People who have lost a hand below the elbow need a powered right hand and forearm that they can wear all day. It should grip objects of many shapes, take its commands from the muscles left in the forearm, and look like the other arm in shape and skin tone. Limb-fitting clinics buy it, fit it to one wearer at a time and service it with ordinary small tools.

The wearer has one free hand for putting it on, switching it and charging it, so charging must need no plug to line up. A digit must keep its grip if power fails, and someone must still be able to pull it open. Clinics stock elbow cuffs with 20 mm straps for heavy work.

It is a middle-priced product: cost matters, but comfort and grip come first. The maker is a small medical-device firm with printers for several plastics, turning, milling and laser cutting, and suppliers for moulding, casting, sheet metal, gears, springs and electronics.

| Need | Target or limit |
|---|---|
| Volume | 100 a year, each to its wearer's scan |
| Reference limb | oval 60 × 56 mm, girth 185 mm, 63 mm enclosed |
| Sound arm to match | wrist 148 mm above the limb opening; hand 180 mm long |
| Palm width without thumb | at most 95 mm |
| Mass | at most 750 g |
| Load carried in hooked fingers | 1.36 kg |
| Static pull on hand, wrist and forearm | 216 N |
| Sustained pinch, index to thumb | 10 N |
| Open hand to fist | at most 1.5 s |
| Wear between charges | 36 h at a mean 0.35 W |
| Opening a digit without power | at most 25 N at its tip |
| Surroundings | sweat and rain, no immersion |
| Standards | ISO 22523; ISO 10993-1 for skin contact |

# The design

**What the numbers ask of a finger**

The 1.36 kg hangs on four hooked fingers, 3.3 N each. The middle finger has the longest lever, 44 mm from its knuckle, so it needs 0.15 N m. The 10 N pinch is harder, because it acts near the fingertip. The 216 N pull decides the wrist and forearm joints.

**Where five motors can live**

The socket ends 67 mm above the rim, and the wrist bulkhead starts at 137 mm. Those 70 mm must hold the 52 mm battery.

| Choice | Taken | Alternative, and why it loses |
|---|---|---|
| Motor place | palm | Forearm: a 45 mm drive and the battery, end to end, need 97 mm; behind the battery only about 8 mm is left at mid-length |
| Motors | one per digit | One with a differential: digits cannot be posed separately |
| Thumb swing | set by the other hand | Sixth motor: 6 × 0.52 A = 3.1 A, over the 3 A fuse |
| Drum | 3.5 mm | 6 mm: a fist in 0.75 s, but only 4.2 N at the straight index's pad |
| Position sensing | potentiometers | Incremental encoders: position is lost at every switch-off |

Four 12 mm wide gearmotors stand side by side at 14.5 mm pitch, 55.5 mm over all, in a palm about 84 mm wide. The thumb's motor lies across below them.

**Fingers that wrap round an object**

Each finger has three segments on 2 mm pins. One 0.8 mm braided tendon crosses all three hinges on the palm side, and a 1.5 mm elastic cord behind opens them. When an object stops the inner segment, the outer ones go on closing. Two 0.6 mm coupling cords make the hinges bend together at 1 : 1 : 0.76 in free air, and go slack round an object.

Each hinge is a 6.4 mm tongue in a 7.2 mm fork. The tongue's square heel stops the finger straight, and lugs in the fork end the bend. The tendon runs on a hub in the tongue, 5.7 mm in radius at the index knuckle, which gives a steady lever.

Bare nylon may let a smooth bar slip. Soft pads, 1 mm thick, are therefore glued into the tips of index, middle and ring finger, the thumb and the palm. They lie flush with the skin, so they take no room in a fist. The little finger's tip goes without: little more than 1 mm of nylon lies under its knots.

**Torque from motor to fingertip**

The motors are N20 units with 500:1 gearboxes: 0.16 N m rated, 0.20 N m at the current limit, and 76 rpm unloaded.

- Tendon at the drum: 0.16 N m / 2.15 mm = 74 N. A roller and the channel's mouth leave 83%, or 62 N.
- Index knuckle: 62 N × 6.1 mm, less 0.02 N m for the return cord, is 0.36 N m. The little finger has 0.26 N m. Both exceed the payload's 0.15.
- Straight index: the drive gives 0.756 N m per radian of knuckle and the pad moves 109 mm, so it presses with 6.9 N. In the pinch posture I estimate 8.7 N.
- Thumb: 0.36 N m over 39 mm is 9.2 N.
- Full pinch: at rated torque the index falls 1.3 N short of 10 N. The controller therefore lets the index and thumb motors press up to 0.19 N m, under their 0.20 limit, then switches them off and leaves the hold to gearbox friction. That gives 8.7 N × 0.19 / 0.16 = 10.3 N at the index and 10.9 N at the thumb, but only 8.2 N with the index straight. Friction beyond the knuckle isn't counted: if it takes over 3% of the force, the index misses 10 N.

The drum turns 6.04 times as far as the knuckle, so 90° takes 1.2 s.

**A clutch between gears and tendon**

The gears bear 0.25 N m, and a knocked finger would exceed that. Each spool therefore holds a greased friction clutch set to 0.21 N m, above the motor's limit and below the gears'. It also lets someone open a digit without power. The gearbox's friction holds a grip when the motor is off. Each service must check the clutches of index and thumb and set them back to 0.21 N m before they slip below the 0.19 of a full pinch. Ordinary small tools can't do that yet: the nut faces the gearbox and takes a pin spanner and a torque gauge, and the spool's bearing is bonded into the palm. That bearing must become removable, so that a clinic can swap in a spool whose clutch is already set.

At slip the tendon pulls 98 N at the drum. When a digit is pried open, friction on the way raises that to about 120 N in a finger and 140 N in the thumb, under a sixth of its 900 N strength. The solid 3.5 mm drum sees 262 N mm over a 4.2 mm³ section modulus, 62 MPa, and the clutch cup's 0.8 mm floor an estimated 140 MPa, so the spool is steel. A bearing beyond the drum shares the load with the motor's end. The bronze rollers see √2 × 98 N over 2 × 2.2 mm, 32 MPa.

A finger's spool turns up to 543°, more than the potentiometer's 333°. A 10:19 gear pair brings it to at most 286°. The thumb's spool turns 234° and drives its sensor directly. All five potentiometers sit behind the clutches, so a slip loses no position.

**The thumb's second axis**

The thumb swings through 105° on a 5 mm pin. Two ball plungers in hardened notched plates hold it at 0, 55 and 105° with 0.7 N m; its strongest pinch asks 0.6. Grease and spring tolerance can use up that margin, so the hold must be measured, and stiffer plungers fitted if it slips. The tendon crosses the swing axis in an eye of the pin, so swinging leaves its length alone.

**Holding on to a short limb**

A 63 mm socket cannot hang on by its walls. A bought polyurethane liner continues as a 152 mm sleeve, rolled up over the elbow, and a one-way valve lets air out. Arm and payload pull 20 N over about 2,700 mm², which asks 7.4 kPa of suction. Held level with the full payload, the limb is pressed with an estimated 100 N at each end of the socket, so two loops take the cuff's straps.

Six strips of six force cells feel the muscles bulge under the liner.

**Materials and processes for one-off shapes**

Every skin piece differs from wearer to wearer, so a mould would serve one arm. Printing needs none, and takes the flared cord channels too. It asks for ways to clear powder and for reamed pin bores.

| Pieces | Material | Process |
|---|---|---|
| Forearm, socket, palm and covers, digits, nails, clamps, cradle | PA12 | nylon powder printing |
| Grip pads | soft TPU | powder printing |
| Spools, swing pin, sensor wheels, button cap and bezel | stainless 303 | turning; wheels hobbed |
| Slip hubs, guide rollers | phosphor bronze | turning; hubs broached |
| Bearing plates | phosphor bronze | laser, bores reamed in a jig |
| Clutch nuts, sensor pinions | brass C360 | turning; pinions hobbed |
| Clutch plates | spring steel 301 | laser |
| Detent plates | stainless 420 | laser, hardened |
| Wrist plate | stainless 304 | laser |
| Light disc; seal and battery pads | acrylic; foam | laser |
| Circuit boards | FR4 | etched, reflowed |

Motors, potentiometers, disc springs, hinge pins, plungers, liner, valve, battery and coil are bought.

**Power and wires**

A 13.3 Wh, 7.4 V lithium pack feeds both boards. A receiver coil behind 2 mm of forearm wall charges it on a pad. Five motors at their limit draw 2.6 A. One harness crosses the wrist, with three wires sharing each pole; a tongue on the battery cradle leads its plug through.

**Building and servicing it**

1. Melt in the inserts, fit the rollers, pin the fingers to palm and panel, hang the thumb on its swing pin and screw on the panel.
2. Clamp the coupling cords, set the clutches and lay the drives in from the back.
3. Thread and knot the cords under the nails, glue in the grip pads, then fit the motor clamps and driver board.
4. Screw the hand to the forearm from inside through the steel wrist plate.
5. Slide in the socket with controller, battery and coil; fit its two screws and the valve; plug in the wrist harness and close the back cover.

The nails come off their magnets to reach the knots. Four screws open the back cover.

**Check against the brief**

| Target | Verdict |
|---|---|
| Limb and sound arm | met: 60 × 56 mm inside the liner; wrist at 148 mm, hand 180 mm |
| Palm width | met: about 84 mm |
| Mass | met: 680 g |
| 1.36 kg hooked | met at the fingers if all four share it: 0.15 N m needed at the middle finger, 0.36 there; pressure on the limb with the arm held level to be tested |
| 216 N pull | to be tested: 54 N on each wrist screw, 108 N on each socket screw |
| 10 N pinch | to be tested: 10.3 N estimated with the motors at 0.19 N m, then held by gearbox friction; missed with the index straight, 8.2 N, and you have yet to say whether that posture counts; if it does, gearmotor and clutch must be stronger |
| Fist in 1.5 s | met in free air at 7.4 V: the fingers close in 1.2 s; to be tested with the battery nearly flat |
| 36 h | to be tested: 13.3 Wh / 0.35 W = 38 h, with little left for ageing; below 12.6 Wh it misses, so a larger pack or a renewal limit must be set |
| Grip kept without power | to be tested: it rests on the gearboxes' friction |
| Opening by hand | to be tested: about 11 N at the straight index's tip, 20 N from a fist, 21 N at the thumb, with the clutch at 0.21 N m |
| Sweat and rain | to be tested: button sealed, hinges open; their cord channels lead to motors and driver board, which still need a coating or seals |
| ISO 22523, ISO 10993-1 | to be tested |
| One free hand | to be tried by wearers: sleeve, button and charging pad |
| Skin tone | printed in; match to be checked on the wearer |
| Small tools | missed at the clutches |
| Cost | not costed; to be worked out for 100 a year before release |

I accept only the last of these weak spots, as the brief asks for no turning wrist; the first two await their tests, the third must be cured, and the next two stay open:

- The small drum buys force with speed, and still the pinch clears 10 N by only 0.3 N, with two motors pressing above their rated torque. A pinch and heat test must show that 10 N is reached and lasts; otherwise gearmotor and clutch must be stronger.
- A smooth bar pulled lengthwise may slip below 1.36 kg; that load is for hooked fingers. A pull test must show what the pads on fingertips, thumb and palm hold.
- The tendon's tight bends over the bridges inside the fingers are the likeliest place for wear. A cycle test must set how soon clinics renew it, before it can part and drop a load.
- Suction cannot carry 216 N, so heavy pulls need the cuff, and the forearm's two loops must be shown to bear 108 N each.
- Opening the thumb by force can release its swing first, unless its base is held. Clinics must be asked whether that will do; if not, the swing needs a lock.
- The wrist does not turn.

No tendon life is set yet for the model that follows. That holds up its release, and so do the pull test and the pinch test: the first two keep loads from falling, and the third is a grip you asked for.

design.py (build123d, millimetres) builds the pieces and their assembly, and ends with product, the parts list, where each made piece names the folder of its shop programs. Its other words: bodies: what moves as one, the first standing still; joins: how the copies of a body hold; joints: a tree, each at 0 in the pose drawn; flexible: thin and springy; stops: copies that meet at the end of a range; couples: gears, screws, belts and cables; followers: pushed along until they touch; cables: drawn only; order: each copy with the way it comes from, and how far; show: about six seconds of the product at work; bends: pressed aside as the other moves; yearly: how many are made in a year; spec: the ratings, loads, sizes and flows of such a product; drives: what moves each axis; tools: tool points with their payload; harnesses: wires and cables with their ends, holds and runs, cut to length. Part 1 of 4:

FILE: design.py
import functools
import math
from bisect import bisect
from collections import namedtuple

from build123d import *


# ---------------------------------------------------------------- the skin
# A limb stands at "at" and leans about Y. Its rows: along it, x from and to, y from and to, fullness (2 is an ellipse).
Limb = namedtuple("Limb", "at lean rows")
WRIST = 148  # height of the wrist seam
PIN_Y = -3.5  # plane of the finger pins; the little finger stands further forward
TRUNK = Limb((0, 0, 0), 0, (  # forearm and palm
    (0, -36, 37, -33, 36, 2.1), (14, -36, 37, -32.5, 36, 2.1), (43, -33.5, 34.5, -30, 34, 2.1),
    (75, -30, 31.5, -27, 30, 2.15), (106, -28, 28.5, -23.5, 25.5, 2.2), (136, -27.5, 27.5, -21.5, 22, 2.3),
    (148, -27.5, 27, -21, 21, 2.3), (159, -30.5, 30, -20, 20.5, 2.5), (171, -35, 35, -18, 20, 2.7),
    (183, -38.5, 39, -15.5, 19.5, 3), (195, -40.5, 41, -14, 19, 3.2), (208, -41.5, 41.5, -14.5, 18.5, 3.3),
    (220, -41, 41, -13, 16.5, 3.3), (229, -39, 40, -10, 13.5, 3.3), (238, -37, 38, -7.5, 8, 3.3),
    (246, -36, 36, -5.5, 3.5, 3.3), (253, -36, 36, -4.5, 1.5, 3.3)))
HEEL = Limb((-22, 0, 178), -16, (  # the pad along the little finger's side
    (-28, -2, 6, -12, 0, 2), (-14, -9, 11, -18.5, 6, 2.2), (0, -11, 12, -18.5, 8, 2.2), (16, -10, 10, -15, 8, 2.2), (34, -4, 6, -8, 4, 2)))
THUMB = Limb((64, -10, 196.5), 45, (  # from the ball of the thumb to its pad
    (-68, -18, -4, -1, 12, 2), (-57, -24, 3, -7, 18, 2.1), (-46, -27, 7, -10, 22, 2.2), (-36, -28, 8.5, -10.5, 23.5, 2.3),
    (-26, -24, 9, -9.5, 20.5, 2.4), (-16, -18, 10, -9, 14.5, 2.3), (-6, -10.5, 9, -9, 10, 2.1), (4, -9.5, 8.5, -9, 9, 2),
    (11, -9.5, 9, -9, 9, 2), (23, -11.5, 9, -10.5, 8.5, 2), (32, -10.5, 8.5, -10, 7.5, 2), (47, -7, 9, -8, 7, 2)))
BALL = Limb((37, -12, 171), 52, (  # the pad under the thumb's root
    (-20, -1, 3, -2, 2, 2), (-8, -5, 5, -6.5, 6, 2.4), (4, -5, 5.5, -6.5, 6, 2.6), (14, -4, 5, -5, 5, 2.4), (24, -1, 2, -2, 2, 2)))
THUMB_WEB = Limb((37, -4, 196), 0, (  # the slope from the thumb up to the index
    (-8, -2, 8, -4, 4, 2), (-2, -4, 12, -6, 6, 2), (2, -4, 10, -5.5, 6, 2), (6, -4, 6, -5, 6, 2), (12, -3, 3, -3, 5, 2), (18, -2, 0, -1, 3, 2)))
FINGERS = {  # each stands on its knuckle pin; the last row is its tip
    "Index": Limb((33.5, PIN_Y, 241.5), 0, (
        (-24, -7, 5, -5, 12, 2.2), (-10, -9, 8, -7, 14, 2.3), (0, -9, 8, -7, 12, 2.3), (10, -8, 8, -6.5, 10.5, 2.3), (26, -8, 8.5, -6, 10, 2.3),
        (38, -7.5, 8, -5.5, 9, 2.3), (48, -7.5, 8, -5, 8.5, 2.3), (59, -7, 8, -5.5, 7.5, 2.2), (70, -7, 7.5, -5, 6.5, 2.1))),
    "Middle": Limb((10, PIN_Y, 239.5), 0, (
        (-22, -7, 7, -6, 14, 2.2), (-8, -9, 9, -8, 15, 2.3), (0, -9, 8.5, -8, 13.5, 2.3), (11, -8.5, 7.5, -7.5, 11, 2.3), (23, -8, 8.5, -7.5, 10.5, 2.3),
        (34, -7, 10, -7, 10.5, 2.3), (46, -6.5, 11, -6.5, 9.5, 2.3), (62, -5.5, 11, -6, 9, 2.3), (76, -5.5, 11, -6, 7.5, 2.2), (88, -4.5, 10, -5, 6.5, 2.1))),
    "Ring": Limb((-11.5, PIN_Y, 240.5), 0, (
        (-22, -7, 7, -6, 14, 2.2), (-8, -8, 9, -7, 14, 2.3), (0, -7.5, 8.5, -7, 12.5, 2.3), (9, -7.5, 7.5, -7, 10.5, 2.3), (22, -9.5, 7.5, -6.5, 10, 2.3),
        (32, -10, 6, -6, 9.5, 2.3), (43, -10.5, 4.5, -5.5, 8.5, 2.3), (56, -11, 3.5, -5, 8.5, 2.3), (67, -11.5, 2, -5.5, 7, 2.2), (77.5, -11, 1, -4.5, 6, 2.1))),
    "Little": Limb((-34, PIN_Y - 2, 233), 0, (
        (-22, -4, 7, -2, 12, 2.2), (-10, -7.5, 8, -4.5, 14, 2.3), (0, -8, 7.5, -5, 11.5, 2.3), (8, -8, 7, -5.5, 9.5, 2.3), (17, -8.5, 6.5, -5, 9, 2.3),
        (27, -8, 5.5, -5, 8, 2.3), (35, -8, 5, -5, 7.5, 2.3), (44, -9, 4.5, -5, 6.5, 2.2), (54.5, -9, 5, -4.5, 6, 2.1))),
}
DIGITS = {**FINGERS, "Thumb": THUMB}
BLENDS = [(HEEL, 8), (THUMB, 10), (BALL, 3), (THUMB_WEB, 4), *((finger, 5) for finger in FINGERS.values())]  # how widely each flows into the trunk
DOME, APEX = 10, 0.68  # length of a fingertip's rounding; its apex lies this far toward the back
PALM_TOP = 252
WEBS = [(-23, 234.5, 3.8), (-1, 246.5, 2.8), (21, 243, 4.3)]  # between the fingers: x, lowest z, radius
KNUCKLES = {"Index": (-11, 15), "Middle": (-11, 11), "Ring": (-9, 11), "Little": (-15, 8.5)}  # how far each knuckle's rounding reaches to its sides
WEB_FLARE = 24  # radius with which a web opens to the front and back
CREASE, CREASE_R, CREASE_DEEP = ((27, 234), (32, 230), (37, 226)), 1.5, 0.35  # the fold of skin under the index: x and z of its ends and middle

# ---------------------------------------------------------------- hinges
# A hinge in its digit: x, height, tilt, radius of the tongue, radius of the cheeks, range, length of the pin,
# and the radii on which the cords run in the tongue's groove: the hub on the palm side, the crown behind
Hinge = namedtuple("Hinge", "x z tilt tongue cheek range pin hub crown")
HINGES = {
    "Index": (Hinge(0, 0, 0, 7, 9, 90, 14, 5.7, 3.8), Hinge(0.5, 26, 0, 6, 7.5, 90, 14, 3.8, 2.3), Hinge(0.5, 48, 0, 5, 5.5, 70, 12, 3.1, 4.3)),
    "Middle": (Hinge(0, 0, 0, 8, 10.5, 90, 12, 5.7, 3.8), Hinge(2, 34, 2, 7, 9, 90, 14, 3.8, 2.3), Hinge(2.5, 62, 1, 6.5, 7.5, 70, 14, 3.1, 4.3)),
    "Ring": (Hinge(0, 0, 0, 7.5, 9, 90, 14, 5.7, 3.8), Hinge(-1.5, 22.5, -3, 6.5, 8, 90, 14, 3.8, 2.3), Hinge(-3.5, 56.5, -3, 5, 6, 70, 12, 3.1, 4.3)),
    "Little": (Hinge(0, 0, -2, 5.5, 6, 90, 12, 4, 3.2), Hinge(-1, 17, -2, 5.5, 6.5, 90, 12, 3.2, 2.3), Hinge(-1.5, 36, 0, 5, 5, 70, 12, 3.1, 3.8)),
    "Thumb": (Hinge(0, 0, 0, 8, 11, 70, 16, 6.8, 3.8),),
}
JOINT_NAMES = {**dict.fromkeys(FINGERS, ("knuckle", "middle joint", "end joint")), "Thumb": ("hinge",)}
THUMB_ROLL, THUMB_PIN_OFFSET = -45, 1.5
TONGUE, FORK, GROOVE = 6.4, 7.2, 2.4  # widths
JOINT_GAP, FLOOR_GAP, HEEL_GAP = 0.5, 0.6, 0.05
MITRE, BEVEL = 44, 30  # degrees: faces that close in a fist, and the cheek's back
CHEEK_ROUND = 1.5  # the cheeks' inner edges, which also lead the tongue in
PIN, PIN_SEAT, PIN_BORE = 2, 1.96, 2.08  # the pin is a push fit in the cheeks and free in the tongue
KNURL, PRY_SLOT = (2.1, 2), (2.5, 1.6)  # its knurled end bites into one cheek; at the knuckles a slot in the web lets a blade lever it out
REAM_STOCK = 0.02  # pin bores are printed this much under their reamer's size
COLLAR = (5, 6.9)  # a thrust collar on each flank of the tongue: diameter, and width over both
STOP_X, STOP_R, STOP_Y, STOP_Z = 2.4, 3.1, 5.5, -1  # a lug on each cheek runs in a recess of the tongue and ends the bend
LEAD_IN = 0.3
TENDON = 0.8  # braided polyethylene, 900 N, on the hubs
# Two coupling cords cross each finger, each from the crown of one hinge to the hub of the next, so that these bend together.
# They go slack when an object stops the inner segment, and the tendon then wraps the outer ones round it.
# Each is knotted and drawn into the eye of its tongue before the pin goes in. Its free end takes a turn under a clamp screw,
# in the palm or under the nail, and is pulled taut and clamped with the finger straight; a stopper knot backs it up.
COUPLING, EYE, EYE_WELL, EYE_ANGLE = 0.6, 0.8, (2.6, 1.2), 15  # the cord, and the eye in a tongue's flank that holds its knot
COUPLING_X = 0.8  # it runs beside the tendon
CLEAT, CLEAT_GAP, CLEAT_WELL, CLEAT_X, CLEAT_DEEP = (1.6, 3), 0.4, 3.6, 2.2, 2.3  # that screw, the cord as squeezed, and the well that keeps it under the head
CORD, CORD_PULL = 1.5, 4  # elastic, on the crowns, tied off 40% stretched; its mean pull in N
CORD_SLOT, CORD_ROOM, BRIDGE_R = 2.8, 2.1, 2.4  # the cords' slot through a segment: width, room over the crowns, rounding of its ends
NOSES = {"Middle": 1.8}  # its grooves are long, so a nose in each keeps the tendon down in a fist: the gap to the hub
TRUMPET = 65  # degrees through which a channel's mouth is rounded
CHANNEL, TIP_CHANNEL, KNOT_WELL = 2, 1.4, 3.6
KNOT_BAY, KNOT_X = (3.4, 3.8, 6.6), -2  # under the nail, for the knots of tendon and return cord: width, length, depth
BEAD = (1, 3, 1)  # a flat bead keeps the tendon's knot out of its channel: bore, diameter, thickness
BEAD_SEAT = 1.5  # the long channel of the thumb's tip narrows only so far before the bead, so that its powder clears
NAILS = {"Index": (9, 13), "Middle": (9.5, 14), "Ring": (8, 13), "Little": (7.5, 12), "Thumb": (11, 16)}  # width, length
NAIL_THICK, NAIL_TILT, NAIL_CORNER, NAIL_GAP = 2.7, 9, 2.5, 0.2
NAIL_PROUD = 0.8  # past the fingertip
NAIL_LIP = (4, 0.9, 1)  # hooks under the skin at the nail's root: width, length, height
MAGNET, MAGNET_FROM_TIP, MAGNET_PEG, KNOT_AT = (4, 2), 4, 1, 3.2  # the nail's magnet stands in the fingertip as a peg
SOFT_PADS = {"Index": (8, 8), "Middle": (8.5, 9), "Ring": (7.5, 8), "Thumb": (9, 11)}  # width, length; the little finger's tip is too thin under its knots
SOFT_DEEP, SOFT_CORNER = 1, 2  # the pads lie flush with the skin

# The thumb swings about an axis in the palm's plane; Z is that axis, X points from the root block to the thumb.
SWING = Location((37.5, -12.5, 188.5), (0, -16, 0))
BLOCK_LONG, BLOCK_HALF = 17, 7  # the root block, along the axis and to each side of it
BARREL_R, BARREL_ENDS, BARREL_Z = 10.2, (9.5, 9.3), (-2, -14)  # the block turns as a barrel: its radius, that at its ends, and where it is full
TENON, TENON_AT = (9.5, 9.5, 6), (1.3, -6.7)  # bonded into the thumb's base
SHOULDER = [(9.5, 0), (14, 7.5), (14, 22)]  # radius and height of the palm's upper cheek
LOWER_CHEEK = 8  # its radius
# The swing pin is pressed into the block, runs in both cheeks and stops on the floor of the upper one's bore.
SWING_PIN, SWING_SEAT, SWING_BORE, SWING_PIN_FROM = (5, 26), 4.92, 5.06, -21
SWING_THREAD, SWING_SLOT, SWING_CHAMFER = (2, 4.5), (1, 0.6), 0.3  # an M2 screw draws it out; the slot turns its eye into line
SWING_EYE, SWING_EYE_R = 1, 2  # the tendon crosses the axis in this rounded eye, so that the swing leaves its length alone
THRUST = (7.6, 0.3)  # a collar at each end of the block
SWING_RANGE = 105
LIP_BEVEL = 6.9  # the palm's edge beside the block keeps this far from the middle of the swung thumb
DETENTS, DETENT_Z = (0, 55, SWING_RANGE), (-4.2, -12.2)  # open, pinch and power grip, in two hardened plates
DETENT_T, DETENT_NOSE, DETENT_SPARE = 2, 4.2, 16  # thickness, radius round the pin, degrees past the end notches
DETENT_ROOT = 0.5  # the balls sit on the flanks of greased 90 degree notches and let go at 0.7 N m, 10 N at the thumb's tip (1 N m when dry)
PLUNGER, PLUNGER_PITCH, PLUNGER_BALL, PLUNGER_STROKE, PLUNGER_GAP = (5, 12), 0.8, 3, 0.9, 0.1  # M5 ball plunger
THUMB_TENDON_Z, TENDON_RISE, TENDON_ENTRY = -9, 13, -31  # degrees: the tendon climbs toward the back, then enters the block so far from the back
SWING_ROLLER_AT, SWING_ROLLER_PIN = (13.6, -41.5), (2, 8)  # it turns toward the axis on a roller: radius and angle of its middle, and its pin
FAN_HIGH, FAN_SPARE = 2, 2  # the fan that it sweeps in the block
LUG, LUG_R, LUG_TOP = (-12, 15), 6, -14.8  # a lug of the palm, between these angles, runs in a step of the block and ends the swing

# ---------------------------------------------------------------- palm and covers
SEAM, COVER_WALL, PALM_WALL = 0.4, 2.4, 4.2
PANEL = [(-23.5, 151), (10.5, 151), (10.5, 204), (38, 204), (38, 225), (25, 225), (25, 217), (17, 217), (17, 256), (3, 256),
         (3, 224.5), (-25.5, 224.5), (-25.5, 221.5), (-33.5, 221.5), (-30.5, 184), (-27.5, 165)]  # x, z
PANEL_CORNER = 1.2
PALM_PAD = [(-20, 180), (6, 180), (6, 212), (-20, 212)]  # the soft pad in the panel: x, z
KNUCKLE_X, TENON_Z, KNUCKLE_Z, TENON_Y = (3, 17), 220.6, 228, -2.5  # the panel carries the middle knuckle on a block with a tenon
TENON_HEEL = (-6.4, 213.5)  # y and z to which the tenon reaches down, to lean on the palm when the finger is knocked forward
KNUCKLE_PAD, KNUCKLE_PAD_GAP = (5.5, 10), 0.1  # between these depths the block leans on the palm when the finger is pushed back
KNUCKLE_NOTCH = 247.5  # the palm ends here beside that block
BACK = [(-35.5, 142), (34.5, 142), (34.5, 187), (35.5, 192), (35.5, 228), (-26, 228), (-35.5, 223.5)]
HATCH = [(-20.5, 142), (20.5, 142), (28.5, 170), (34, 187), (34, 226), (-34, 226), (-34, 187), (-28.5, 170)]  # the opening under that cover
BACK_CORNER, BACK_Y = 3, 9  # the cover parts from the palm on this plane where the skin falls away
ROOM = (151, 221.5)  # floor and ceiling inside the palm
CORD_KNOTS = {"Index": (29, 224.5), "Middle": (12.7, 224.5), "Ring": (-11.5, 224.5), "Little": (-31.5, 222)}  # wells for the return cords' knots: x, z
CORD_CLEATS, CLEAT_Y = {"Index": (33.4, 224), "Middle": (17, 224.5), "Ring": (-7, 224.5), "Little": (-27, 223)}, 5  # the inner coupling cords' screws
SPIGOT, SPIGOT_KEY, PASSAGE, PASSAGE_Y = (44, 31, 6), 4, (16, 7.6), 13.6  # the wrist's keyed spigot and wire passage
FIT = 0.2  # play on each side where a print takes another piece

# ---------------------------------------------------------------- drives
# In a drive's frame the gearbox's front lies on z = 0, the shaft points to +Z, and +Y is the back of the hand.
MOTOR_W, MOTOR_H, GEARS, CAN, TERMINALS = 12, 10, 9, 15, 3  # N20 gearmotor
SHAFT, SHAFT_FLAT, SHAFT_L, MOTOR_BOSS, TERMINALS_APART = 3, 2.5, 5.5, 4, 8  # the shaft is ordered short, and ends in the slip hub
MOTOR_RATED, MOTOR_PEAK, MOTOR_RPM = 0.16, 0.2, 76  # N m at 0.43 A and at the bridge's limit; unloaded at 7.4 V
MOTOR_AMPS = 0.52  # that limit; the gears bear 0.25 N m
TENDON_YIELD = {**dict.fromkeys(FINGERS, 0.83), "Thumb": 0.7}  # what is left at the first hinge: a roller takes 5%, the channel's mouth and the thumb's eye 12% each
MOTOR_PITCH, MOTOR_Y, MOTOR_Z = 14.5, 1.5, 201.5
THUMB_MOTOR = (6.5, -7, 164)
DRIVES = {finger: Location(((1.5 - k) * MOTOR_PITCH, MOTOR_Y, MOTOR_Z)) for k, finger in enumerate(FINGERS)} | {"Thumb": Location(THUMB_MOTOR, (0, 90, 0))}
SIDES = {"Index": 1, "Middle": 1, "Ring": -1, "Little": -1, "Thumb": -1}  # to which the tendon leaves the spool, and from which the hinge pins go in
BED_Y, THUMB_BED_Y = MOTOR_Y + MOTOR_H / 2, THUMB_MOTOR[1] + MOTOR_H / 2
BED_END, BED_WALL = -GEARS - CAN - 2, 0.9
RIB, RIB_CRUSH = 1.2, 0.04  # a crush rib on each side centres the gearbox's front plate; the spool's bearing is then bonded where the stub holds it
DRUM = 3.5  # solid, and as small as the tendon's bend allows, for a firm grip; it holds two turns side by side
SPOOL_FROM, SPOOL_TO, SPOOL_COLLAR, FLANGE, FLANGE_T, DRUM_Z, DRUM_W = 1.2, 11.2, 5, 9, 0.8, 7.5, 1.8
# A slack tendon stays on its way: it is knotted behind a closed eye in the flange, palm and clamp close round flange and
# rollers with a gap of less than half the cord, and each roller's pin is held at both ends.
SPOOL_EYE, SPOOL_EYE_AT, KEEPER_GAP, KEEPER_Z, SADDLE_Y = 0.9, 3.5, 0.3, 7, 3
# The spool's cup holds a greased friction clutch, which saves the gears and lets a hand pull a digit open with the power off.
# A nut presses two disc springs on a tabbed plate and the flange of the shaft's hub: 155 N on two faces at a radius of 4.35.
# Each is run in, set to 0.21 N m on a torque gauge and locked with thread lock; 0.02 of wear costs 5%, and it does its work
# from 0.19 to 0.25 N m. The potentiometer turns with the spool, so it keeps its place, and the motor stops when it stands still.
CUP, CUP_THREAD, CUP_PITCH, CUP_TAPPED, CUP_SLOT = 12.6, 11, 0.5, 3.1, (2, 3.9)
CLUTCH_NUT, SPANNER_HOLE, SPANNER_SPAN = (5, CUP_THREAD, 2), 1, 8  # its reamed bore carries this end of the spool on the hub's sleeve
DISC_SPRING, DISC_FITTED = (5.2, 10, 0.4), 0.55  # DIN 2093 B 10, which is 0.7 high when free
CLUTCH_PLATE, PLATE_TAB = (7.4, 10.2, 0.5), (1.8, 12.2)
HUB_BORE, HUB_SLEEVE, HUB_FLANGE, HUB_RELIEF = SHAFT + 0.05, 4.96, (10, 1), 0.15
DISC_Z = SPOOL_FROM + CLUTCH_NUT[2]
PLATE_Z = DISC_Z + 2 * DISC_FITTED
CUP_FLOOR = PLATE_Z + CLUTCH_PLATE[2] + HUB_FLANGE[1]
CUP_BORE, CUP_DEEP = CUP_THREAD - CUP_PITCH, CUP_FLOOR - SPOOL_FROM
BUSH, BUSH_Z, STUB = (4, 7, 3), 11.4, 3.97
POT, POT_Z, POT_LEG, POT_LEG_Y, POT_PITCH = (11, 12, 2.1), 15.8, 1.5, 6, 2.5  # hollow-shaft potentiometer; its legs point along the shaft, and are clipped
POT_BORE, POT_FLAT, POT_ROTOR = 4, 3.5, 6
STUB_END, STUB_FLAT, STUB_FLAT_Z = POT_Z + POT[2] - 0.1, POT_FLAT - POT_BORE / 2 - 0.03, POT_Z - 0.8
# The thumb's spool runs in a bush and carries its potentiometer. A finger's makes a turn and a half, so a pinion in its stub drives
# the potentiometer through a wheel, over 286 of its 333 degrees. Stub and wheel run greased in one bronze plate, which sets their mesh.
MODULE, PRESSURE_ANGLE, BACKLASH, PINION, WHEEL = 0.3, 25, 0.025, (10, 0.1), (19, -0.1)  # teeth and shift; each is cut thin by the backlash
WHEEL_Y = MODULE * (PINION[0] + WHEEL[0]) / 2
BEARING_T, BEARING_EAR, ARBOR_BORE, ARBOR = 2.5, 4.4, 2, 1.97
PINION_Z, PINION_W, WHEEL_Z, WHEEL_W = BUSH_Z + BEARING_T - FIT, 1.6, BUSH_Z + BEARING_T + FIT, 1.5
SHANK, SHANK_SEAT = (2.02, 2.5), (2, 3.2)  # the pinion is pressed into the stub up to its teeth
POT_Y = {**dict.fromkeys(FINGERS, WHEEL_Y), "Thumb": 0}
POT_PLACES = {**{finger: DRIVES[finger] * Pos(0, WHEEL_Y, POT_Z) for finger in FINGERS},
              "Thumb": DRIVES["Thumb"] * Location((0, 0, POT_Z + POT[2]), (0, 180, 0))}  # turned over, so that its legs clear the clamp
ROLLER, ROLLER_ROOT, ROLLER_GROOVE, ROLLER_SLOT = (2.05, 5.6, 2.2), 4.2, 1.5, 2.7  # a greased bronze roller turns each tendon toward its digit
ROLLER_PITCH, ROLLER_ROOM = ROLLER_ROOT + TENDON, ROLLER[1] + 2 * KEEPER_GAP
POST, POST_Z = (2, 14), DRUM_Z + ROLLER_PITCH / 2  # its pin is pressed through the slot's roof into its floor
POSTS = {**dict.fromkeys(FINGERS, (MOTOR_PITCH / 2, -3, MOTOR_H / 2)), "Thumb": (8.2, 3.3, 6.6)}  # x, the roller's y, and the roof's top
CLAMP_T, CLAMP_HALF, CLAMP_TOP = 2.2, 33.7, 219.5

# ---------------------------------------------------------------- forearm
FOREARM_WALLS, BULKHEAD = ((0, 2.6), (30, 2.6), (60, 3.5), (90, 4.5), (WRIST, 4.5)), 5  # height and thickness
WRIST_PLATE = (38, 27, 2)  # spreads the wrist screws' load over the nylon
CEILING = WRIST - SPIGOT[2] - BULKHEAD
FUNNEL = 1.5  # leads the wrist plug into its passage
BUTTON = Location(Plane((24.7, -22.7, 17.5), (0, 0, 1), (math.sin(math.radians(43)), -math.cos(math.radians(43)), 0)))
BEZEL, BEZEL_H, BEZEL_BORE, BEZEL_CHAMFER, BUTTON_D, BUTTON_H = 18, 1.8, 13.2, 1, 12, 0.8
# Under the cap lie a clear disc, whose rim shows as a lit ring, and a small board with the switch. The board seats on the bezel's
# skirt, so only turned faces and the switch set the stem's play, 0.2 +-0.15; a ring of closed-cell foam seals the switch in and holds
# the cap up. The capsule is tried on the bench, then bedded in the forearm, whose floor stays clear of the board
SKIRT, SKIRT_BORE, BUTTON_STEM, LIGHT_DISC, LIGHT_TOP = 16.4, 15, (2, 1.5), (14.6, 1), 1.2
TACT, TACT_KEY, TACT_TRAVEL, BUTTON_PLAY, BUTTON_BOARD = (5.2, 0.8), 2.6, 0.25, 0.2, (SKIRT, 0.8)
BUTTON_SEAL = (11.4, 14.8, 2)  # squeezed by a quarter; drawn unsqueezed
SKIRT_L, BUTTON_TRAVEL = BUTTON_STEM[1] + BUTTON_PLAY + TACT[1] - LIGHT_TOP, BUTTON_PLAY + TACT_TRAVEL
BUTTON_FLOOR, BUTTON_WALL, LEAD_SLOT = -SKIRT_L - BUTTON_BOARD[1] - 0.3, 0.9, 7.6
# The socket is printed to its wearer's scan and sealed; inside their liner, these rows stand for a limb of 185 mm girth.
# The liner is one airtight, washable skin over walls and sensors. It goes on as a sleeve that is rolled up over the elbow, where it
# seals and hangs on the upper arm however the socket rocks; a one-way valve lets the air out. Off the arm, the sleeve is folded in.
STUMP = ((3, -31, 32, -28, 31, 2.1), (12, -31, 32, -27.6, 31, 2.1), (16, -30.6, 31.6, -27.2, 30.6, 2.1), (65, -25.5, 26.7, -22.2, 25.9, 2.1))
STUMP_DOME, SOCKET_WALL, SOCKET_GAP, SOCKET_FLANGE, DECK = 22, 2, 0.3, 3, 58  # the socket bears on the forearm's wall up to its deck
FLAT, FLAT_AT, FLAT_ARC = 2.3, 135, 32  # it is flattened behind the button and its lead: depth, and degrees from the back and to each side
LINER, SLEEVE, SLEEVE_L, SLEEVE_FOLDS, FOLD_GAP = 1.5, 1, 152, 4, 0.4  # walls of liner and sleeve, and the sleeve's length
VALVE_AT, VALVE_SUNK, VALVE_HEAD, VALVE_THREAD, VALVE_PITCH, VALVE_KEY, VENT = (30, 61.5), 5.2, (10, 3.5), (5, 4), 0.8, (4, 1.2), 2  # M5 port
ANCHORS, ANCHOR_Z, ANCHOR, STRAP = (-35, 35), 16, (28, 5.5, 8), (21, 2.2)  # loops for the 20 mm straps of an elbow cuff, for heavy work
SOCKET_SCREWS, SOCKET_SCREW_Z, SOCKET_GRIP, WALL_LEAN = (-80, 80), 61.5, 3.8, 7
STRIP, STRIP_FROM, STRIP_SUNK, STRIPS = (8, 42, 0.5), 16, 0.15, 6
STRIP_SLOT, POTTING = (8.8, 3.2), 3.5  # lets the strip's plug through, and is then filled so deep with epoxy
CELLS, CELL_D, CELL_PITCH, CELL_PROUD = 6, 4.4, 5.2, 0.3  # sensing cells on each strip; their pucks press into the liner's back
VIBRATOR, VIBRATOR_Z = (10, 2.7), 66.6
PACK, PAD, CRADLE_WALL, CRADLE_FOOT, CRADLE_HIGH = (34, 20, 52), (28, 40, 1.5), 1.8, 3.6, 46
PAD_GAP = 1  # squeezes the foam by a third; the pads are drawn unsqueezed
LATCH, LATCH_BARB = (8, 22), 0.8  # two arms of the cradle snap over the battery
MAST, MAST_Y, MAST_TOP = 7, 11.8, 146  # a tongue of the cradle carries the harness through the wrist as the socket goes in
COIL, COIL_R, COIL_PLACE = (22, 32, 1.3), 42, Location((0, -21.4, 102), (-5.5, 0, 0))
COIL_WALL, COIL_WINDOW = 2, (66, 119)  # the wall is thinner in front of the coil, between these heights

# ---------------------------------------------------------------- boards
DRIVER, DRIVER_CORNER, DRIVER_STAND = (53, 29, 1), 1.5, 1.2
DRIVER_PLACE = Location(Plane((0, BED_Y + CLAMP_T + DRIVER_STAND, 187), (-1, 0, 0), (0, 1, 0)))
DRIVER_HOLES = [(-22.5, 2), (22.5, 0)]  # offset, so that it fits one way only
CONTROLLER, CONTROLLER_CORNER, CONTROLLER_Z = (50, 47, 1.6), 22, 71
CONTROLLER_PLACE = Pos(0, 1.5, CONTROLLER_Z)
CONTROLLER_HOLES = [(-21.7, 0), (21.7, 2)]
BOARD_HOLE, SOCKET_INSET = 2.4, 3.3
MOTOR_SOCKETS = (-16.3, -10.3, 10.3, 16.3, 22.3)  # along the driver board's lower edge, index to thumb
POT_SOCKETS = ((-17, 1), (-3.6, 1), (3.6, 1), (17, 1), (-22.8, -1))  # along it, and at its upper or lower edge
TOP_SOCKETS = {"Battery": (-6.8, 16.5), "Wrist": (7.4, 15.5), "Coil": (-10.6, -16.4)}
UNDER_SOCKETS = {"Button": (19.8, 150), "Vibration": (19.8, -30)}  # radius, and degrees from the back
STRIP_SOCKET_R = 12.9
WRIST_NETS = ["VBAT", "VBAT", "VBAT", "REPLY", "COMMAND", "GND", "GND", "GND"]
BATTERY_NETS = ["BAT+", "GND", "MID", "NTC"]  # on a 2 mm CLIK-Mate, 3 A, which fits no other socket of the arm
BUTTON_NETS = ["RUN_LED", "BUTTON", "GND", "CHARGE_LED"]
CRADLE_Z = CONTROLLER_Z + CONTROLLER[2]
PACK_Z = CRADLE_Z + CRADLE_FOOT + CRADLE_WALL

# ---------------------------------------------------------------- screws
# A site lies in the joint face, with Z toward the screw's head and the brass insert below it. Screws and the swing pin take low-strength thread lock.
INSERT_L, CLEAR, SUNK_HEAD, CAP_HEAD = {1.6: 3, 2: 3, 3: 5, 5: 7}, {2: 2.4, 3: 3.4}, {2: 4.48, 3: 6.72}, {1.6: 3, 2: 3.8, 3: 5.5}
GRIP, BOSS = 2.2, 6.8
FROM_BACK, FROM_BELOW = (-90, 0, 0), (180, 0, 0)
PANEL_SITES = [Location(p, FROM_BACK) for p in ((-23.7, -10.2, 172.4), (-7, -13, 154.7))]  # beside the drives, in reach from the back
KNUCKLE_SITE, KNUCKLE_GRIP = Location((7, TENON_Y, 224), FROM_BACK), 5  # the M3 screw of the middle knuckle
CLAMP_SITES = [Location((x, BED_Y, z), FROM_BACK) for x in (-30.7, 30.7) for z in (191, 216.3)]
THUMB_CLAMP_SITES = [Location((0, THUMB_BED_Y, THUMB_MOTOR[2] + z), FROM_BACK) for z in (-9.2, 9.2)]
COVER_SITES = [Location(p, FROM_BACK) for p in ((-19, BED_Y, 223.3), (23, BED_Y, 223.3), (-14, 13, 153), (14, 13, 153))]
CLEAT_SITES = {finger: Location((x, CLEAT_Y, z), FROM_BACK) for finger, (x, z) in CORD_CLEATS.items()}
DRIVER_SITES = [DRIVER_PLACE * Pos(p) for p in DRIVER_HOLES]
CONTROLLER_SITES = [CONTROLLER_PLACE * Pos(p) for p in CONTROLLER_HOLES]
WRIST_SITES = [Location((x, y, WRIST - SPIGOT[2]), FROM_BELOW) for x in (-13, 13) for y in (-6.5, 6.5)]
REBATE = 1.3  # the forearm's wall round the socket's flange


# ================================================================ skin
@functools.cache
def slopes(rows):
    rates = [[(v - u) / (b[0] - a[0]) for u, v in zip(a, b)] for a, b in zip(rows, rows[1:])]
    inner = [[2 * p * q / (p + q) if p * q > 0 else 0 for p, q in zip(a, b)] for a, b in zip(rates, rates[1:])]
    return [row[0] for row in rows], [rates[0], *inner, rates[-1]]


@functools.lru_cache(256)
def size(rows, s):
    """A limb's row at s, on curves that pass through the given rows and never overshoot them."""
    stations, rate = slopes(rows)
    k = min(max(bisect(stations, s) - 1, 0), len(rows) - 2)
    h = stations[k + 1] - stations[k]
    t = min(max((s - stations[k]) / h, 0), 1)
    return [(1 + 2 * t) * (1 - t) ** 2 * a + t * (1 - t) ** 2 * h * p + t * t * (3 - 2 * t) * b + t * t * (t - 1) * h * q
            for a, b, p, q in zip(rows[k], rows[k + 1], rate[k], rate[k + 1])][1:]


def ring(points):
    return Wire([Edge.make_spline([Vector(p) for p in points], periodic=True, parameters=list(range(len(points) + 1)))])


def oval(z, x0, x1, y0, y1, n, count=20):
    points = []
    for k in range(count):
        c, s = math.sin(math.tau * (k + 0.3) / count), math.cos(math.tau * (k + 0.3) / count)
        r = (abs(c) ** n + abs(s) ** n) ** (-1 / n)
        points.append(((x0 + x1 - (x1 - x0) * r * c) / 2, (y0 + y1 + (y1 - y0) * r * s) / 2, z))
    return ring(points)


def steps(start, end, pitch):
    count = max(round(abs(end - start) / pitch), 1)
    return [start + (end - start) * k / count for k in range(count + 1)]


def outside(limb, x, y, z):
    """How far a point lies outside a limb."""
    sin, cos = math.sin(math.radians(limb.lean)), math.cos(math.radians(limb.lean))
    x, y, z = x - limb.at[0], y - limb.at[1], z - limb.at[2]
    across, along = x * cos - z * sin, x * sin + z * cos
    x0, x1, y0, y1, n = size(limb.rows, along)
    a, b = (x1 - x0) / 2, (y1 - y0) / 2
    u, v = abs(across - x0 - a) / a + 1e-6, abs(y - y0 - b) / b + 1e-6
    rho = (u ** n + v ** n) ** (1 / n)
    past = max(limb.rows[0][0] - along, along - limb.rows[-1][0], 0)
    return (rho - 1) / math.hypot((u / rho) ** (n - 1) / a, (v / rho) ** (n - 1) / b) + past * past / 4


def on_skin(start, way, stump=None):
    """Where a line from inside meets the skin: the trunk with the other limbs blended in. The thumb is rounded off past the plane stump."""
    start, way = tuple(start), tuple(way)
    origin, normal = (tuple(stump.origin), tuple(stump.z_dir)) if stump else ((0, 0, 0), (0, 0, 0))

    def gap(t):
        p = [a + t * b for a, b in zip(start, way)]
        d = outside(TRUNK, *p)
        for limb, blend in BLENDS:
            e = outside(limb, *p)
            if limb is THUMB:
                e += max(sum((a - o) * n for a, o, n in zip(p, origin, normal)), 0) ** 2 / 8
            d = min(d, e) - max(1 - abs(d - e) / blend, 0) ** 3 * blend / 6
        return d

    t, step = 0, 3
    while gap(t + step) < 0:
        t += step
    while step > 0.004:
        step /= 2
        t += step * (gap(t + step) < 0)
    return tuple(a + t * b for a, b in zip(start, way))


def girth(z, along, left, right):
    """The skin's outline at height z, through so many points along the front and back, and round the left and right edges."""
    x0, x1, y0, y1, _ = size(TRUNK.rows, z)
    y, inset = (y0 + y1) / 2, 0.35 * (y1 - y0)
    a, b = x0 + inset, x1 - inset
    rays = [(a, 90 + 180 * k / left) for k in range(left)] + [(a + (b - a) * k / along, 270) for k in range(along)]
    rays += [(b, 270 + 180 * k / right) for k in range(right)] + [(b - (b - a) * k / along, 90) for k in range(along)]
    rays = rays[-along // 2:] + rays[:-along // 2]
    stump = Plane(SWING * Location((SHOULDER[1][0] - 2, 0, 0), (0, 90, 0)))
    return ring([on_skin((x, y, z), (math.cos(math.radians(t)), math.sin(math.radians(t)), 0), stump) for x, t in rays])


@functools.cache
def palm_skin():
    return Solid.make_loft([girth(z, 24, 10, 24) for z in steps(WRIST, PALM_TOP, 2.2)])


@functools.cache
def forearm_skin():
    return Solid.make_loft([oval(z, *size(TRUNK.rows, z), 28) for z in steps(0, WRIST, 12)])


@functools.cache
def thumb_root_skin():
    """The skin from the root block to the thumb's hinge, lofted along X."""
    rings = []
    for x in steps(43.5, 82, 2.4):
        centre = (x, THUMB.at[1], THUMB.at[2] + (x - THUMB.at[0]) * 0.8 + 2)
        rings.append(ring([on_skin(centre, (0, math.cos(math.tau * k / 24), math.sin(math.tau * k / 24))) for k in range(24)]))
    return Solid.make_loft(rings)


@functools.cache
def room(wall, z0, z1):
    """What lies deeper than wall under the trunk's skin."""
    rings = []
    for z in steps(z0, z1, 7):
        x0, x1, y0, y1, n = size(TRUNK.rows, z)
        rings.append(oval(z, x0 + wall, x1 - wall, y0 + wall, y1 - wall, n, 28))
    return Solid.make_loft(rings)


@functools.cache
def digit_skin(digit):
    """A whole finger, or the thumb from its hinge on, in its own frame."""
    rows = DIGITS[digit].rows
    neck = rows[-1][0] - DOME
    stations = [(z, 1) for z in steps(-HINGES[digit][0].tongue - 2, neck, 3.5)]
    stations += [(neck + DOME * math.sin(math.radians(a)), math.cos(math.radians(a))) for a in (16, 31, 45, 58, 71, 84)]
    rings = []
    for z, f in stations:
        x0, x1, y0, y1, n = size(rows, z)
        x, y = x0 + (x1 - x0) * (0.6 if digit == "Thumb" else 0.5), y0 + (y1 - y0) * APEX
        rings.append(oval(z, x + (x0 - x) * f, x + (x1 - x) * f, y + (y0 - y) * f, y + (y1 - y) * f, n, 16))
    return Solid.make_loft(rings)


def digit_place(digit):
    return Location(DIGITS[digit].at, (0, DIGITS[digit].lean, 0))


# ================================================================ shared features
UP, DOWN = (Align.CENTER, Align.CENTER, Align.MIN), (Align.CENTER, Align.CENTER, Align.MAX)
FAR = 110


def at(place, *point):
    return (place * Pos(*point)).position


def way(place, *direction):
    return at(place, *direction) - place.position


def polar(r, degrees):
    return r * math.sin(math.radians(degrees)), r * math.cos(math.radians(degrees))


def block(x0, x1, y0, y1, z0, z1):
    return Solid.make_box(abs(x1 - x0), y1 - y0, z1 - z0, Plane((min(x0, x1), y0, z0)))


def rod(d, start, end, past=0.0):
    start, end = Vector(start), Vector(end)
    along = (end - start).normalized()
    return Solid.make_cylinder(d / 2, (end - start).length + 2 * past, Plane(start - along * past, z_dir=along))


def post(site, d, z0, z1):
    return rod(d, at(site, 0, 0, z0), at(site, 0, 0, z1))


def insert_hole(site, m):
    return post(site, m + 1, -INSERT_L[m] - 0.4 * m, 0.01)


@functools.cache
def sunk_hole(m, grip, well):
    """Clearance hole, ISO 10642 countersink and the well above it."""
    r, head = CLEAR[m] / 2, SUNK_HEAD[m] / 2
    with BuildPart() as hole:
        with BuildSketch(Plane.XZ):
            Polygon((0, -0.1), (r, -0.1), (r, grip - head + r), (head + 0.1, grip + 0.1), (head + 0.1, grip + well), (0, grip + well), align=None)
        revolve(axis=Axis.Z)
    return hole.part


def trough(d, z0, z1, top):
    """A round-bottomed pocket along Z that is open to +Y."""
    with BuildPart() as pocket:
        with BuildSketch(Plane.XY.offset(z0)):
            Circle(d / 2)
            Rectangle(d, top, align=(Align.CENTER, Align.MIN))
        extrude(amount=z1 - z0)
    return pocket.part


def prism(outline, corner, grow, y0, y1):
    """A cover's outline in x and z, grown all round and drawn from y0 to y1."""
    with BuildPart() as body:
        with BuildSketch(Plane.XZ.offset(-y1)) as plan:
            Polygon(*outline, align=None)
            offset(amount=grow, kind=Kind.INTERSECTION)
            fillet(plan.vertices(), corner)
        extrude(amount=y1 - y0)
    return body.part


# ================================================================ fingers and thumb
def hinge_place(digit, k):
    """In the digit's frame: X is the pin, Y the back, Z the way to the tip."""
    h = HINGES[digit][k]
    return Rot(0, 0, THUMB_ROLL) * Pos(0, -THUMB_PIN_OFFSET) if digit == "Thumb" else Location((h.x, 0, h.z), (0, h.tilt, 0))


def joint_place(digit, k):
    return digit_place(digit) * hinge_place(digit, k)


def nail_place(digit):
    """The root of the nail's bed: Z out of the back, -Y toward the tip."""
    rows = DIGITS[digit].rows
    root = rows[-1][0] - NAILS[digit][1]
    x0, x1, y0, y1, _ = size(rows, root)
    roll = THUMB_ROLL if digit == "Thumb" else 0
    return Location(((x0 + x1) / 2, (y0 + y1) / 2, root), (0, 0, roll)) * Location((0, (y1 - y0) / 2 - NAIL_THICK, 0), (NAIL_TILT - 90, 0, 0))


def cheek_side(radius, mitre, toward):
    """Seen along the pin: all that lies on one side of the seam round the cheeks."""
    far, start, end = polar(25, -mitre), polar(radius, -mitre), polar(radius, BEVEL)
    with BuildSketch() as side:
        with BuildLine():
            ThreePointArc(start, (0, radius), end)
            Polyline(end, (radius / math.sin(math.radians(BEVEL)), 0), (30, 0), (30, toward * FAR), (-30, toward * FAR), (-30, far[1]), far, start)
        make_face()
    return side.sketch


def on_flanks(outline, gap):
    """An outline seen along the pin, clear of the collars, on both sides of the tongue."""
    with BuildPart() as pair:
        with BuildSketch(Plane.YZ.offset(STOP_X - gap)):
            Polygon((0, 0), *outline, (STOP_Y + gap, STOP_Z + gap), align=None)
            Circle(STOP_R - gap, mode=Mode.SUBTRACT)
        extrude(amount=FORK / 2 - STOP_X + FIT, dir=(1, 0, 0))
        mirror(about=Plane.YZ)
    return pair.part


def cheek_rounds(h):
    """What the rounding takes off the inner edges of both cheeks."""
    with BuildPart() as pair:
        with BuildSketch(Plane.XZ.rotated((90, 0, 0))):
            with Locations((FORK / 2 + CHEEK_ROUND - HEEL_GAP, h.cheek - CHEEK_ROUND + HEEL_GAP)):
                Rectangle(CHEEK_ROUND + FIT, CHEEK_ROUND + FIT, align=(Align.MAX, Align.MIN))
                Circle(CHEEK_ROUND, mode=Mode.SUBTRACT)
        revolve(axis=-Axis.X, revolution_arc=90 + BEVEL)
        mirror(about=Plane.YZ)
    return pair.part


@functools.cache
def fork_cut(h, x0=-30, x1=30):
    """What the inner segment loses at a hinge: all beyond its cheeks, the fork between its stop lugs, and the pin's seat."""
    with BuildPart() as cut:
        with BuildSketch(Plane.YZ.offset(x0)):
            add(cheek_side(h.cheek, MITRE + 1.5 + h.range, 1))
        extrude(amount=x1 - x0, dir=(1, 0, 0))
        add(block(-FORK / 2, FORK / 2, -20, 25, -h.tongue - FLOOR_GAP, h.cheek + 1))
        add(cheek_rounds(h))
        add(on_flanks([(STOP_Y, -STOP_Y / math.tan(math.radians(h.range / 2)))], 0), mode=Mode.SUBTRACT)
        add(rod(PIN_SEAT, (-h.pin / 2, 0, 0), (h.pin / 2, 0, 0)))
        add([rod(PIN + 2 * LEAD_IN, (s * h.pin / 2, 0, 0), (s * (h.pin / 2 + 3), 0, 0)) for s in (-1, 1)])
    return cut.part


def hub_side(h):
    """Seen along the pin: the island in the tongue's groove, which gives each cord a steady lever."""
    with BuildSketch() as side:
        with BuildLine(mode=Mode.PRIVATE) as arcs:
            CenterArc((0, 0), h.hub, 90, 125)
            CenterArc((0, 0), h.crown, -h.range, h.range + 20)
        make_hull(arcs.edges())
    return side.sketch


@functools.cache
def tongue_cut(h, last):
    """What the outer segment loses: all before its shoulders but the tongue, the cords' groove, the stops' recesses and the pin's bore."""
    heel, roof = h.tongue + FLOOR_GAP - HEEL_GAP, h.crown + CORD_ROOM
    with BuildPart() as cut:
        with BuildSketch(Plane.YZ):
            add(cheek_side(h.cheek + JOINT_GAP, MITRE, -1))
        extrude(amount=30, both=True)
        with BuildSketch(Plane.YZ):  # round to the palm side; its square heel stops the finger straight
            with BuildLine():
                ThreePointArc((-h.tongue, 0), polar(h.tongue, -135), (0, -h.tongue))
                Polyline((0, -h.tongue), (STOP_Y, -heel), (20, -heel), (20, 25), (-h.tongue - 4, 25), (-h.tongue, 0))
            make_face()
        extrude(amount=TONGUE / 2, both=True, mode=Mode.SUBTRACT)
        add(rod(COLLAR[0], (-COLLAR[1] / 2, 0, 0), (COLLAR[1] / 2, 0, 0)), mode=Mode.SUBTRACT)
        add(on_flanks([polar(15, 180 + h.range / 2), (STOP_Y + FIT, -15)], FIT))
        with BuildSketch(Plane.YZ):  # the groove is open to the palm, and behind at the heel
            end = [(roof, 1.5), (CHANNEL * 0.6, h.cheek)] if last else [(roof, h.cheek)]
            Polygon((-15, -15), (20, -15), (20, -heel / 3), (roof, -heel / 3), *end, (-15, h.cheek), align=None)
            add(hub_side(h), mode=Mode.SUBTRACT)
        extrude(amount=GROOVE / 2, both=True)
        with BuildSketch():
            r, half = PIN_BORE / 2, COLLAR[1] / 2
            Polygon((-half, 0), (half, 0), (half, r + LEAD_IN), (half - LEAD_IN, r), (LEAD_IN - half, r), (-half, r + LEAD_IN), align=None)
        revolve(axis=Axis.X)
        if not last:
            add([rod(EYE, eye(h, GROOVE / 2), eye(h, FORK / 2)), rod(EYE_WELL[0], eye(h, TONGUE / 2 - EYE_WELL[1]), eye(h, FORK / 2))])
    return cut.part


def eye(h, x):
    return x, *polar(h.hub + 1, EYE_ANGLE)


def fork_floor(digit, k, x=0, y=0):
    return at(hinge_place(digit, k), x, y, -HINGES[digit][k].tongue - FLOOR_GAP)


def slot_place(digit, k):
    """Where the cords' slot through segment k starts, with Z along it, and its length."""
    start, end = at(hinge_place(digit, k), 0, 0, HINGES[digit][k].cheek), fork_floor(digit, k + 1)
    return Location(start, (0, math.degrees(math.atan2(end.X - start.X, end.Z - start.Z)), 0)), (end - start).length

def cord_slot(digit, k):
    """The tendon passes behind a bridge with two round ends."""
    (place, length), (low, high) = slot_place(digit, k), (h.crown + CORD_ROOM - FIT for h in HINGES[digit][k:k + 2])
    with BuildPart() as slot:
        with BuildSketch(Plane.YZ):
            Polygon((-BRIDGE_R, -JOINT_GAP), (low, -JOINT_GAP), (high, length + JOINT_GAP), (-BRIDGE_R, length + JOINT_GAP), align=None)
            with Locations((0, length / 2)):
                RectangleRounded(4 * BRIDGE_R, length + 2 * FIT, BRIDGE_R, align=(Align.MAX, Align.CENTER), mode=Mode.SUBTRACT)
        extrude(amount=CORD_SLOT / 2, both=True)
    return place * slot.part


def nose_centre(digit, k):
    """In the hinge's frame. The nose's back is in line with the bridge, or with the tip's channel."""
    hinges = HINGES[digit]
    y = -BRIDGE_R - (2 * TENDON if k + 1 == len(hinges) else 0)
    return Vector(0, y, math.sqrt((hinges[k].hub + NOSES[digit] + BRIDGE_R) ** 2 - y ** 2))


def nose(digit, k):
    centre = nose_centre(digit, k)
    with BuildPart() as guide:
        with BuildSketch(Plane.YZ):
            with Locations((centre.Y, centre.Z)):
                Circle(BRIDGE_R)
                Rectangle(2 * BRIDGE_R, 4 * BRIDGE_R, align=(Align.MAX, Align.CENTER), mode=Mode.SUBTRACT)
                Rectangle(BRIDGE_R, HINGES[digit][k].cheek + BRIDGE_R - centre.Z, align=Align.MIN)
        extrude(amount=CORD_SLOT / 2 + JOINT_GAP, both=True)
    return hinge_place(digit, k) * guide.part


def channel(start, end):
    """A tendon's channel, with a trumpet mouth at its end."""
    r, long = CHANNEL / 2, (end - start).length
    deep, across = polar(BRIDGE_R, TRUMPET)
    rim = r + BRIDGE_R - across
    with BuildPart() as bore:
        with BuildSketch(Plane.XZ):
            with BuildLine():
                Polyline((rim, 0), (rim, 1), (0, 1), (0, -long), (r, -long), (r, -deep))
                TangentArc((r, -deep), (rim, 0), tangent=(0, 1))
            make_face()
        revolve(axis=Axis.Z)
    return Location(Plane(end, z_dir=end - start)) * bore.part


def nail_room(digit, gap):
    width, length = NAILS[digit]
    with BuildPart() as body:
        with BuildSketch(nail_place(digit)):
            with Locations((0, -length)):
                RectangleRounded(width + 2 * gap, 2 * (length + gap), NAIL_CORNER + gap)
        extrude(amount=2 * NAIL_THICK)
    return body.part


def nail_lip(digit, gap):
    return nail_place(digit) * block(-NAIL_LIP[0] / 2 - gap, NAIL_LIP[0] / 2 + gap, -1, NAIL_LIP[1] + gap, -1.5 * gap, NAIL_LIP[2] + gap / 2)


def pad_place(digit):
    """At the root of the nail's bed: Z out of the palm side, Y toward the tip."""
    return nail_place(digit) * Rot(180 - NAIL_TILT, 0, 0)


def pad_room(digit, gap):
    """The recess for a digit's soft pad; its floor follows the skin."""
    width, length = SOFT_PADS[digit]
    with BuildPart() as body:
        with BuildSketch(pad_place(digit) * Pos(0, 0, 4)):
            with Locations((0, length / 2)):
                RectangleRounded(width + 2 * gap, length + 2 * gap, SOFT_CORNER + gap)
        extrude(amount=20)
        add(Pos(*way(pad_place(digit), 0, 0, -SOFT_DEEP)) * digit_skin(digit), mode=Mode.SUBTRACT)
    return body.part


def magnet_place(digit):
    """Between the two magnets."""
    return nail_place(digit) * Pos(0, MAGNET_FROM_TIP - NAILS[digit][1], -MAGNET_PEG)


def bead_place(digit):
    """The bead's seat, at the bottom of the knots' bay: Z toward the tip, Y toward the nail."""
    wide, long, deep = KNOT_BAY
    return nail_place(digit) * Location((KNOT_X if digit in FINGERS else 0, long / 2 - KNOT_AT, wide / 2 - deep), (90, 0, 0))


def tip_cleat(finger):
    return nail_place(finger) * Pos(CLEAT_X, -KNOT_AT, -CLEAT_DEEP)


def cleat_run(site, start):
    """A coupling cord from start to the rim of its clamp screw's well."""
    across = start - site.position
    across -= way(site, 0, 0, across.dot(way(site, 0, 0, 1)))
    return start, at(site, 0, 0, TIP_CHANNEL / 2) + across.normalized() * CLEAT_WELL / 2


def cleat_cuts(site, start, deep):
    """The insert's hole, the head's well, a slit for the cord's tail, and its channel."""
    return [insert_hole(site, CLEAT[0]), post(site, CLEAT_WELL, 0, deep), site * block(-CLEAT_WELL, 0, -COUPLING, COUPLING, 0, deep),
            rod(TIP_CHANNEL, *cleat_run(site, start), 1)]


def tip_runs(digit):
    """Where the tendon and the return cord enter the tip, and where they are knotted, in the digit's frame."""
    here, h, bead = hinge_place(digit, -1), HINGES[digit][-1], bead_place(digit)
    return (at(here, -TENDON / 2, -TENDON, h.cheek), bead.position), (at(here, 0, h.crown + LEAD_IN, 2.5), at(bead, 0, BEAD[1], 0))


def thumb_tip_channel():
    start, end = tip_runs("Thumb")[0]
    with BuildPart() as bore:
        add(post(Pos(), CHANNEL, -1, (end - start).length - BEAD_SEAT))
        chamfer(bore.edges().sort_by(Axis.Z)[-1], CHANNEL / 4)
    return Location(Plane(start, z_dir=end - start)) * bore.part


def tip_entry(finger):
    """Where the outer coupling cord enters the tip."""
    return at(hinge_place(finger, -1), COUPLING_X, COUPLING, HINGES[finger][-1].cheek)


def mouths(digit):
    """Where the tendon, the return cord and a finger's inner coupling cord come out of the floor of the digit's first fork."""
    h = HINGES[digit][0]
    return [at(digit_place(digit), *fork_floor(digit, 0, x, y)) for x, y in ((0, -h.hub / 4), (0, h.crown + CORD / 2), (COUPLING_X, h.crown + COUPLING / 2))]


def segment(digit, k):
    hinges = HINGES[digit]
    with BuildPart() as piece:
        add(digit_skin(digit))
        add(hinge_place(digit, k) * tongue_cut(hinges[k], k + 1 == len(hinges)), mode=Mode.SUBTRACT)
        if k + 1 < len(hinges):
            add(hinge_place(digit, k + 1) * fork_cut(hinges[k + 1]), mode=Mode.SUBTRACT)
            add(cord_slot(digit, k), mode=Mode.SUBTRACT)
        else:  # the cords end under the nail
            add([nail_room(digit, NAIL_GAP), nail_lip(digit, NAIL_GAP)], mode=Mode.SUBTRACT)
            add(bead_place(digit) * trough(KNOT_BAY[0], 0, *KNOT_BAY[1:]), mode=Mode.SUBTRACT)
            add(post(magnet_place(digit), MAGNET[0] + FIT, -MAGNET[1] - FIT, MAGNET[1]), mode=Mode.SUBTRACT)
            if digit in SOFT_PADS:
                add(pad_room(digit, NAIL_GAP), mode=Mode.SUBTRACT)
            add([rod(d, *run, 1) for d, run in zip((TIP_CHANNEL, CHANNEL), tip_runs(digit))], mode=Mode.SUBTRACT)
            if digit in FINGERS:
                add(cleat_cuts(tip_cleat(digit), tip_entry(digit), CLEAT_DEEP + FIT), mode=Mode.SUBTRACT)
            else:
                add(thumb_tip_channel(), mode=Mode.SUBTRACT)
        if digit in NOSES:
            add(nose(digit, k))
    return piece.part


def nail(digit):
    with BuildPart() as piece:
        add(Pos(0, 0, NAIL_PROUD) * digit_skin(digit))
        add(nail_room(digit, 0), mode=Mode.INTERSECT)
        add(nail_lip(digit, 0))
        add(post(magnet_place(digit), MAGNET[0] + FIT, 0, MAGNET[1]), mode=Mode.SUBTRACT)
    return piece.part


def make_index_finger_base():
    return segment("Index", 0)


def make_index_finger_middle():
    return segment("Index", 1)


def make_index_finger_tip():
    return segment("Index", 2)


def make_index_nail():
    return nail("Index")


def make_middle_finger_base():
    return segment("Middle", 0)


def make_middle_finger_middle():
    return segment("Middle", 1)


def make_middle_finger_tip():
    return segment("Middle", 2)


def make_middle_nail():
    return nail("Middle")


def make_ring_finger_base():
    return segment("Ring", 0)


def make_ring_finger_middle():
    return segment("Ring", 1)


def make_ring_finger_tip():
    return segment("Ring", 2)


def make_ring_nail():
    return nail("Ring")


def make_little_finger_base():
    return segment("Little", 0)


def make_little_finger_middle():
    return segment("Little", 1)


def make_little_finger_tip():
    return segment("Little", 2)


def make_little_nail():
    return nail("Little")


def make_thumb_tip():
    return segment("Thumb", 0)


def make_thumb_nail():
    return nail("Thumb")


def soft_pad(digit):
    with BuildPart() as piece:
        add(digit_skin(digit))
        add(pad_room(digit, 0), mode=Mode.INTERSECT)
    return piece.part


def make_index_pad():
    return soft_pad("Index")


def make_middle_pad():
    return soft_pad("Middle")


def make_ring_pad():
    return soft_pad("Ring")


def make_thumb_pad():
    return soft_pad("Thumb")


def thumb_cheeks(gap):
    """What the palm keeps round the swing axis: round in front, and square behind, where it stops the open thumb."""
    outline = [(LOWER_CHEEK + gap, -40), (LOWER_CHEEK + gap, gap - BLOCK_LONG), (BLOCK_HALF + gap, gap - BLOCK_LONG), (BLOCK_HALF + gap, -gap)]
    outline += [(r + gap, z - gap) for r, z in SHOULDER]
    with BuildPart() as cheeks:
        with BuildSketch(Plane.XZ) as side:
            Polygon((0, -40), *outline, (0, outline[-1][1]), align=None)
        revolve(axis=-Axis.Z, revolution_arc=90)
        extrude(side.sketch, amount=40, dir=(0, 1, 0))
        add(block(-20, 0, -30, 40, -40, outline[-1][1]))
    return SWING * cheeks.part


def thumb_barrel(gap):
    full, top, bottom = (r + gap + JOINT_GAP / 2 for r in (BARREL_R, *BARREL_ENDS))
    with BuildPart() as barrel:
        with BuildSketch(Plane.XZ):
            Polygon((0, -BLOCK_LONG - gap), (bottom, -BLOCK_LONG - gap), (full, BARREL_Z[1]), (full, BARREL_Z[0]), (top, gap), (0, gap), align=None)
        revolve(axis=Axis.Z)
    return SWING * barrel.part


PLUNGER_PLACES = [SWING * Location((0, BARREL_R + PLUNGER_GAP, z), (90, 0, 0)) for z in DETENT_Z]
PLUNGER_SITES = [place * Location((0, 0, 2.5 - PLUNGER[1]), FROM_BELOW) for place in PLUNGER_PLACES]
DETENT_PLACES = [SWING * Pos(0, 0, z - DETENT_T / 2) for z in DETENT_Z]
SWING_ROLLER = SWING * Pos(*polar(*SWING_ROLLER_AT), THUMB_TENDON_Z)
THUMB_KNOT = at(SWING, BLOCK_HALF + 3, 10, -9)  # of the thumb's return cord


def thumb_tenon(gap):
    with BuildPart() as tenon:
        with BuildSketch(Plane.YZ.offset(BLOCK_HALF - 1)):
            with Locations(TENON_AT):
                RectangleRounded(TENON[0] + 2 * gap, TENON[1] + 2 * gap, 1.5)
        extrude(amount=TENON[2] + 1 + 2 * gap)
        chamfer(tenon.faces().sort_by(Axis.X)[-1].edges(), 0.6)
    return SWING * tenon.part


def on_swing_roller(degrees):
    """Where the thumb's tendon lies on its second roller."""
    return at(SWING_ROLLER, *polar(ROLLER_PITCH / 2, degrees))


def thumb_channel():
    return channel(at(SWING, 0, 0, THUMB_TENDON_Z), mouths("Thumb")[0])


def tendon_fan():
    first, last = TENDON_ENTRY + FAN_SPARE, TENDON_ENTRY - SWING_RANGE - FAN_SPARE
    with BuildPart() as fan:
        with BuildSketch(Plane.XY.offset(THUMB_TENDON_Z)):
            Polygon(polar(TENDON, first + 90), *(polar(15, a) for a in steps(first, last, 45)), polar(TENDON, last - 90), align=None)
        extrude(amount=FAN_HIGH / 2, both=True)
    return SWING * fan.part


def detent_sector(reach, gap):
    """A detent plate's outline, or with a gap the slot for it."""
    first, last, nose = DETENT_SPARE, -SWING_RANGE - DETENT_SPARE, DETENT_NOSE + gap
    lead = math.degrees(math.acos(DETENT_NOSE / BARREL_R))  # its sides are tangent to the nose
    spare = lead - math.degrees(math.acos(nose / reach))
    with BuildPart() as sector:
        with BuildSketch(Plane.XY.offset(-gap)):
            with BuildLine():
                rim = ThreePointArc(polar(reach, first + spare), polar(reach, (first + last) / 2), polar(reach, last - spare))
                tip = ThreePointArc(polar(nose, last - lead), polar(-nose, (first + last) / 2), polar(nose, first + lead))
                Line(rim @ 1, tip @ 0)
                Line(tip @ 1, rim @ 0)
            make_face()
        extrude(amount=DETENT_T + 2 * gap, dir=(0, 0, 1))
    return sector.part
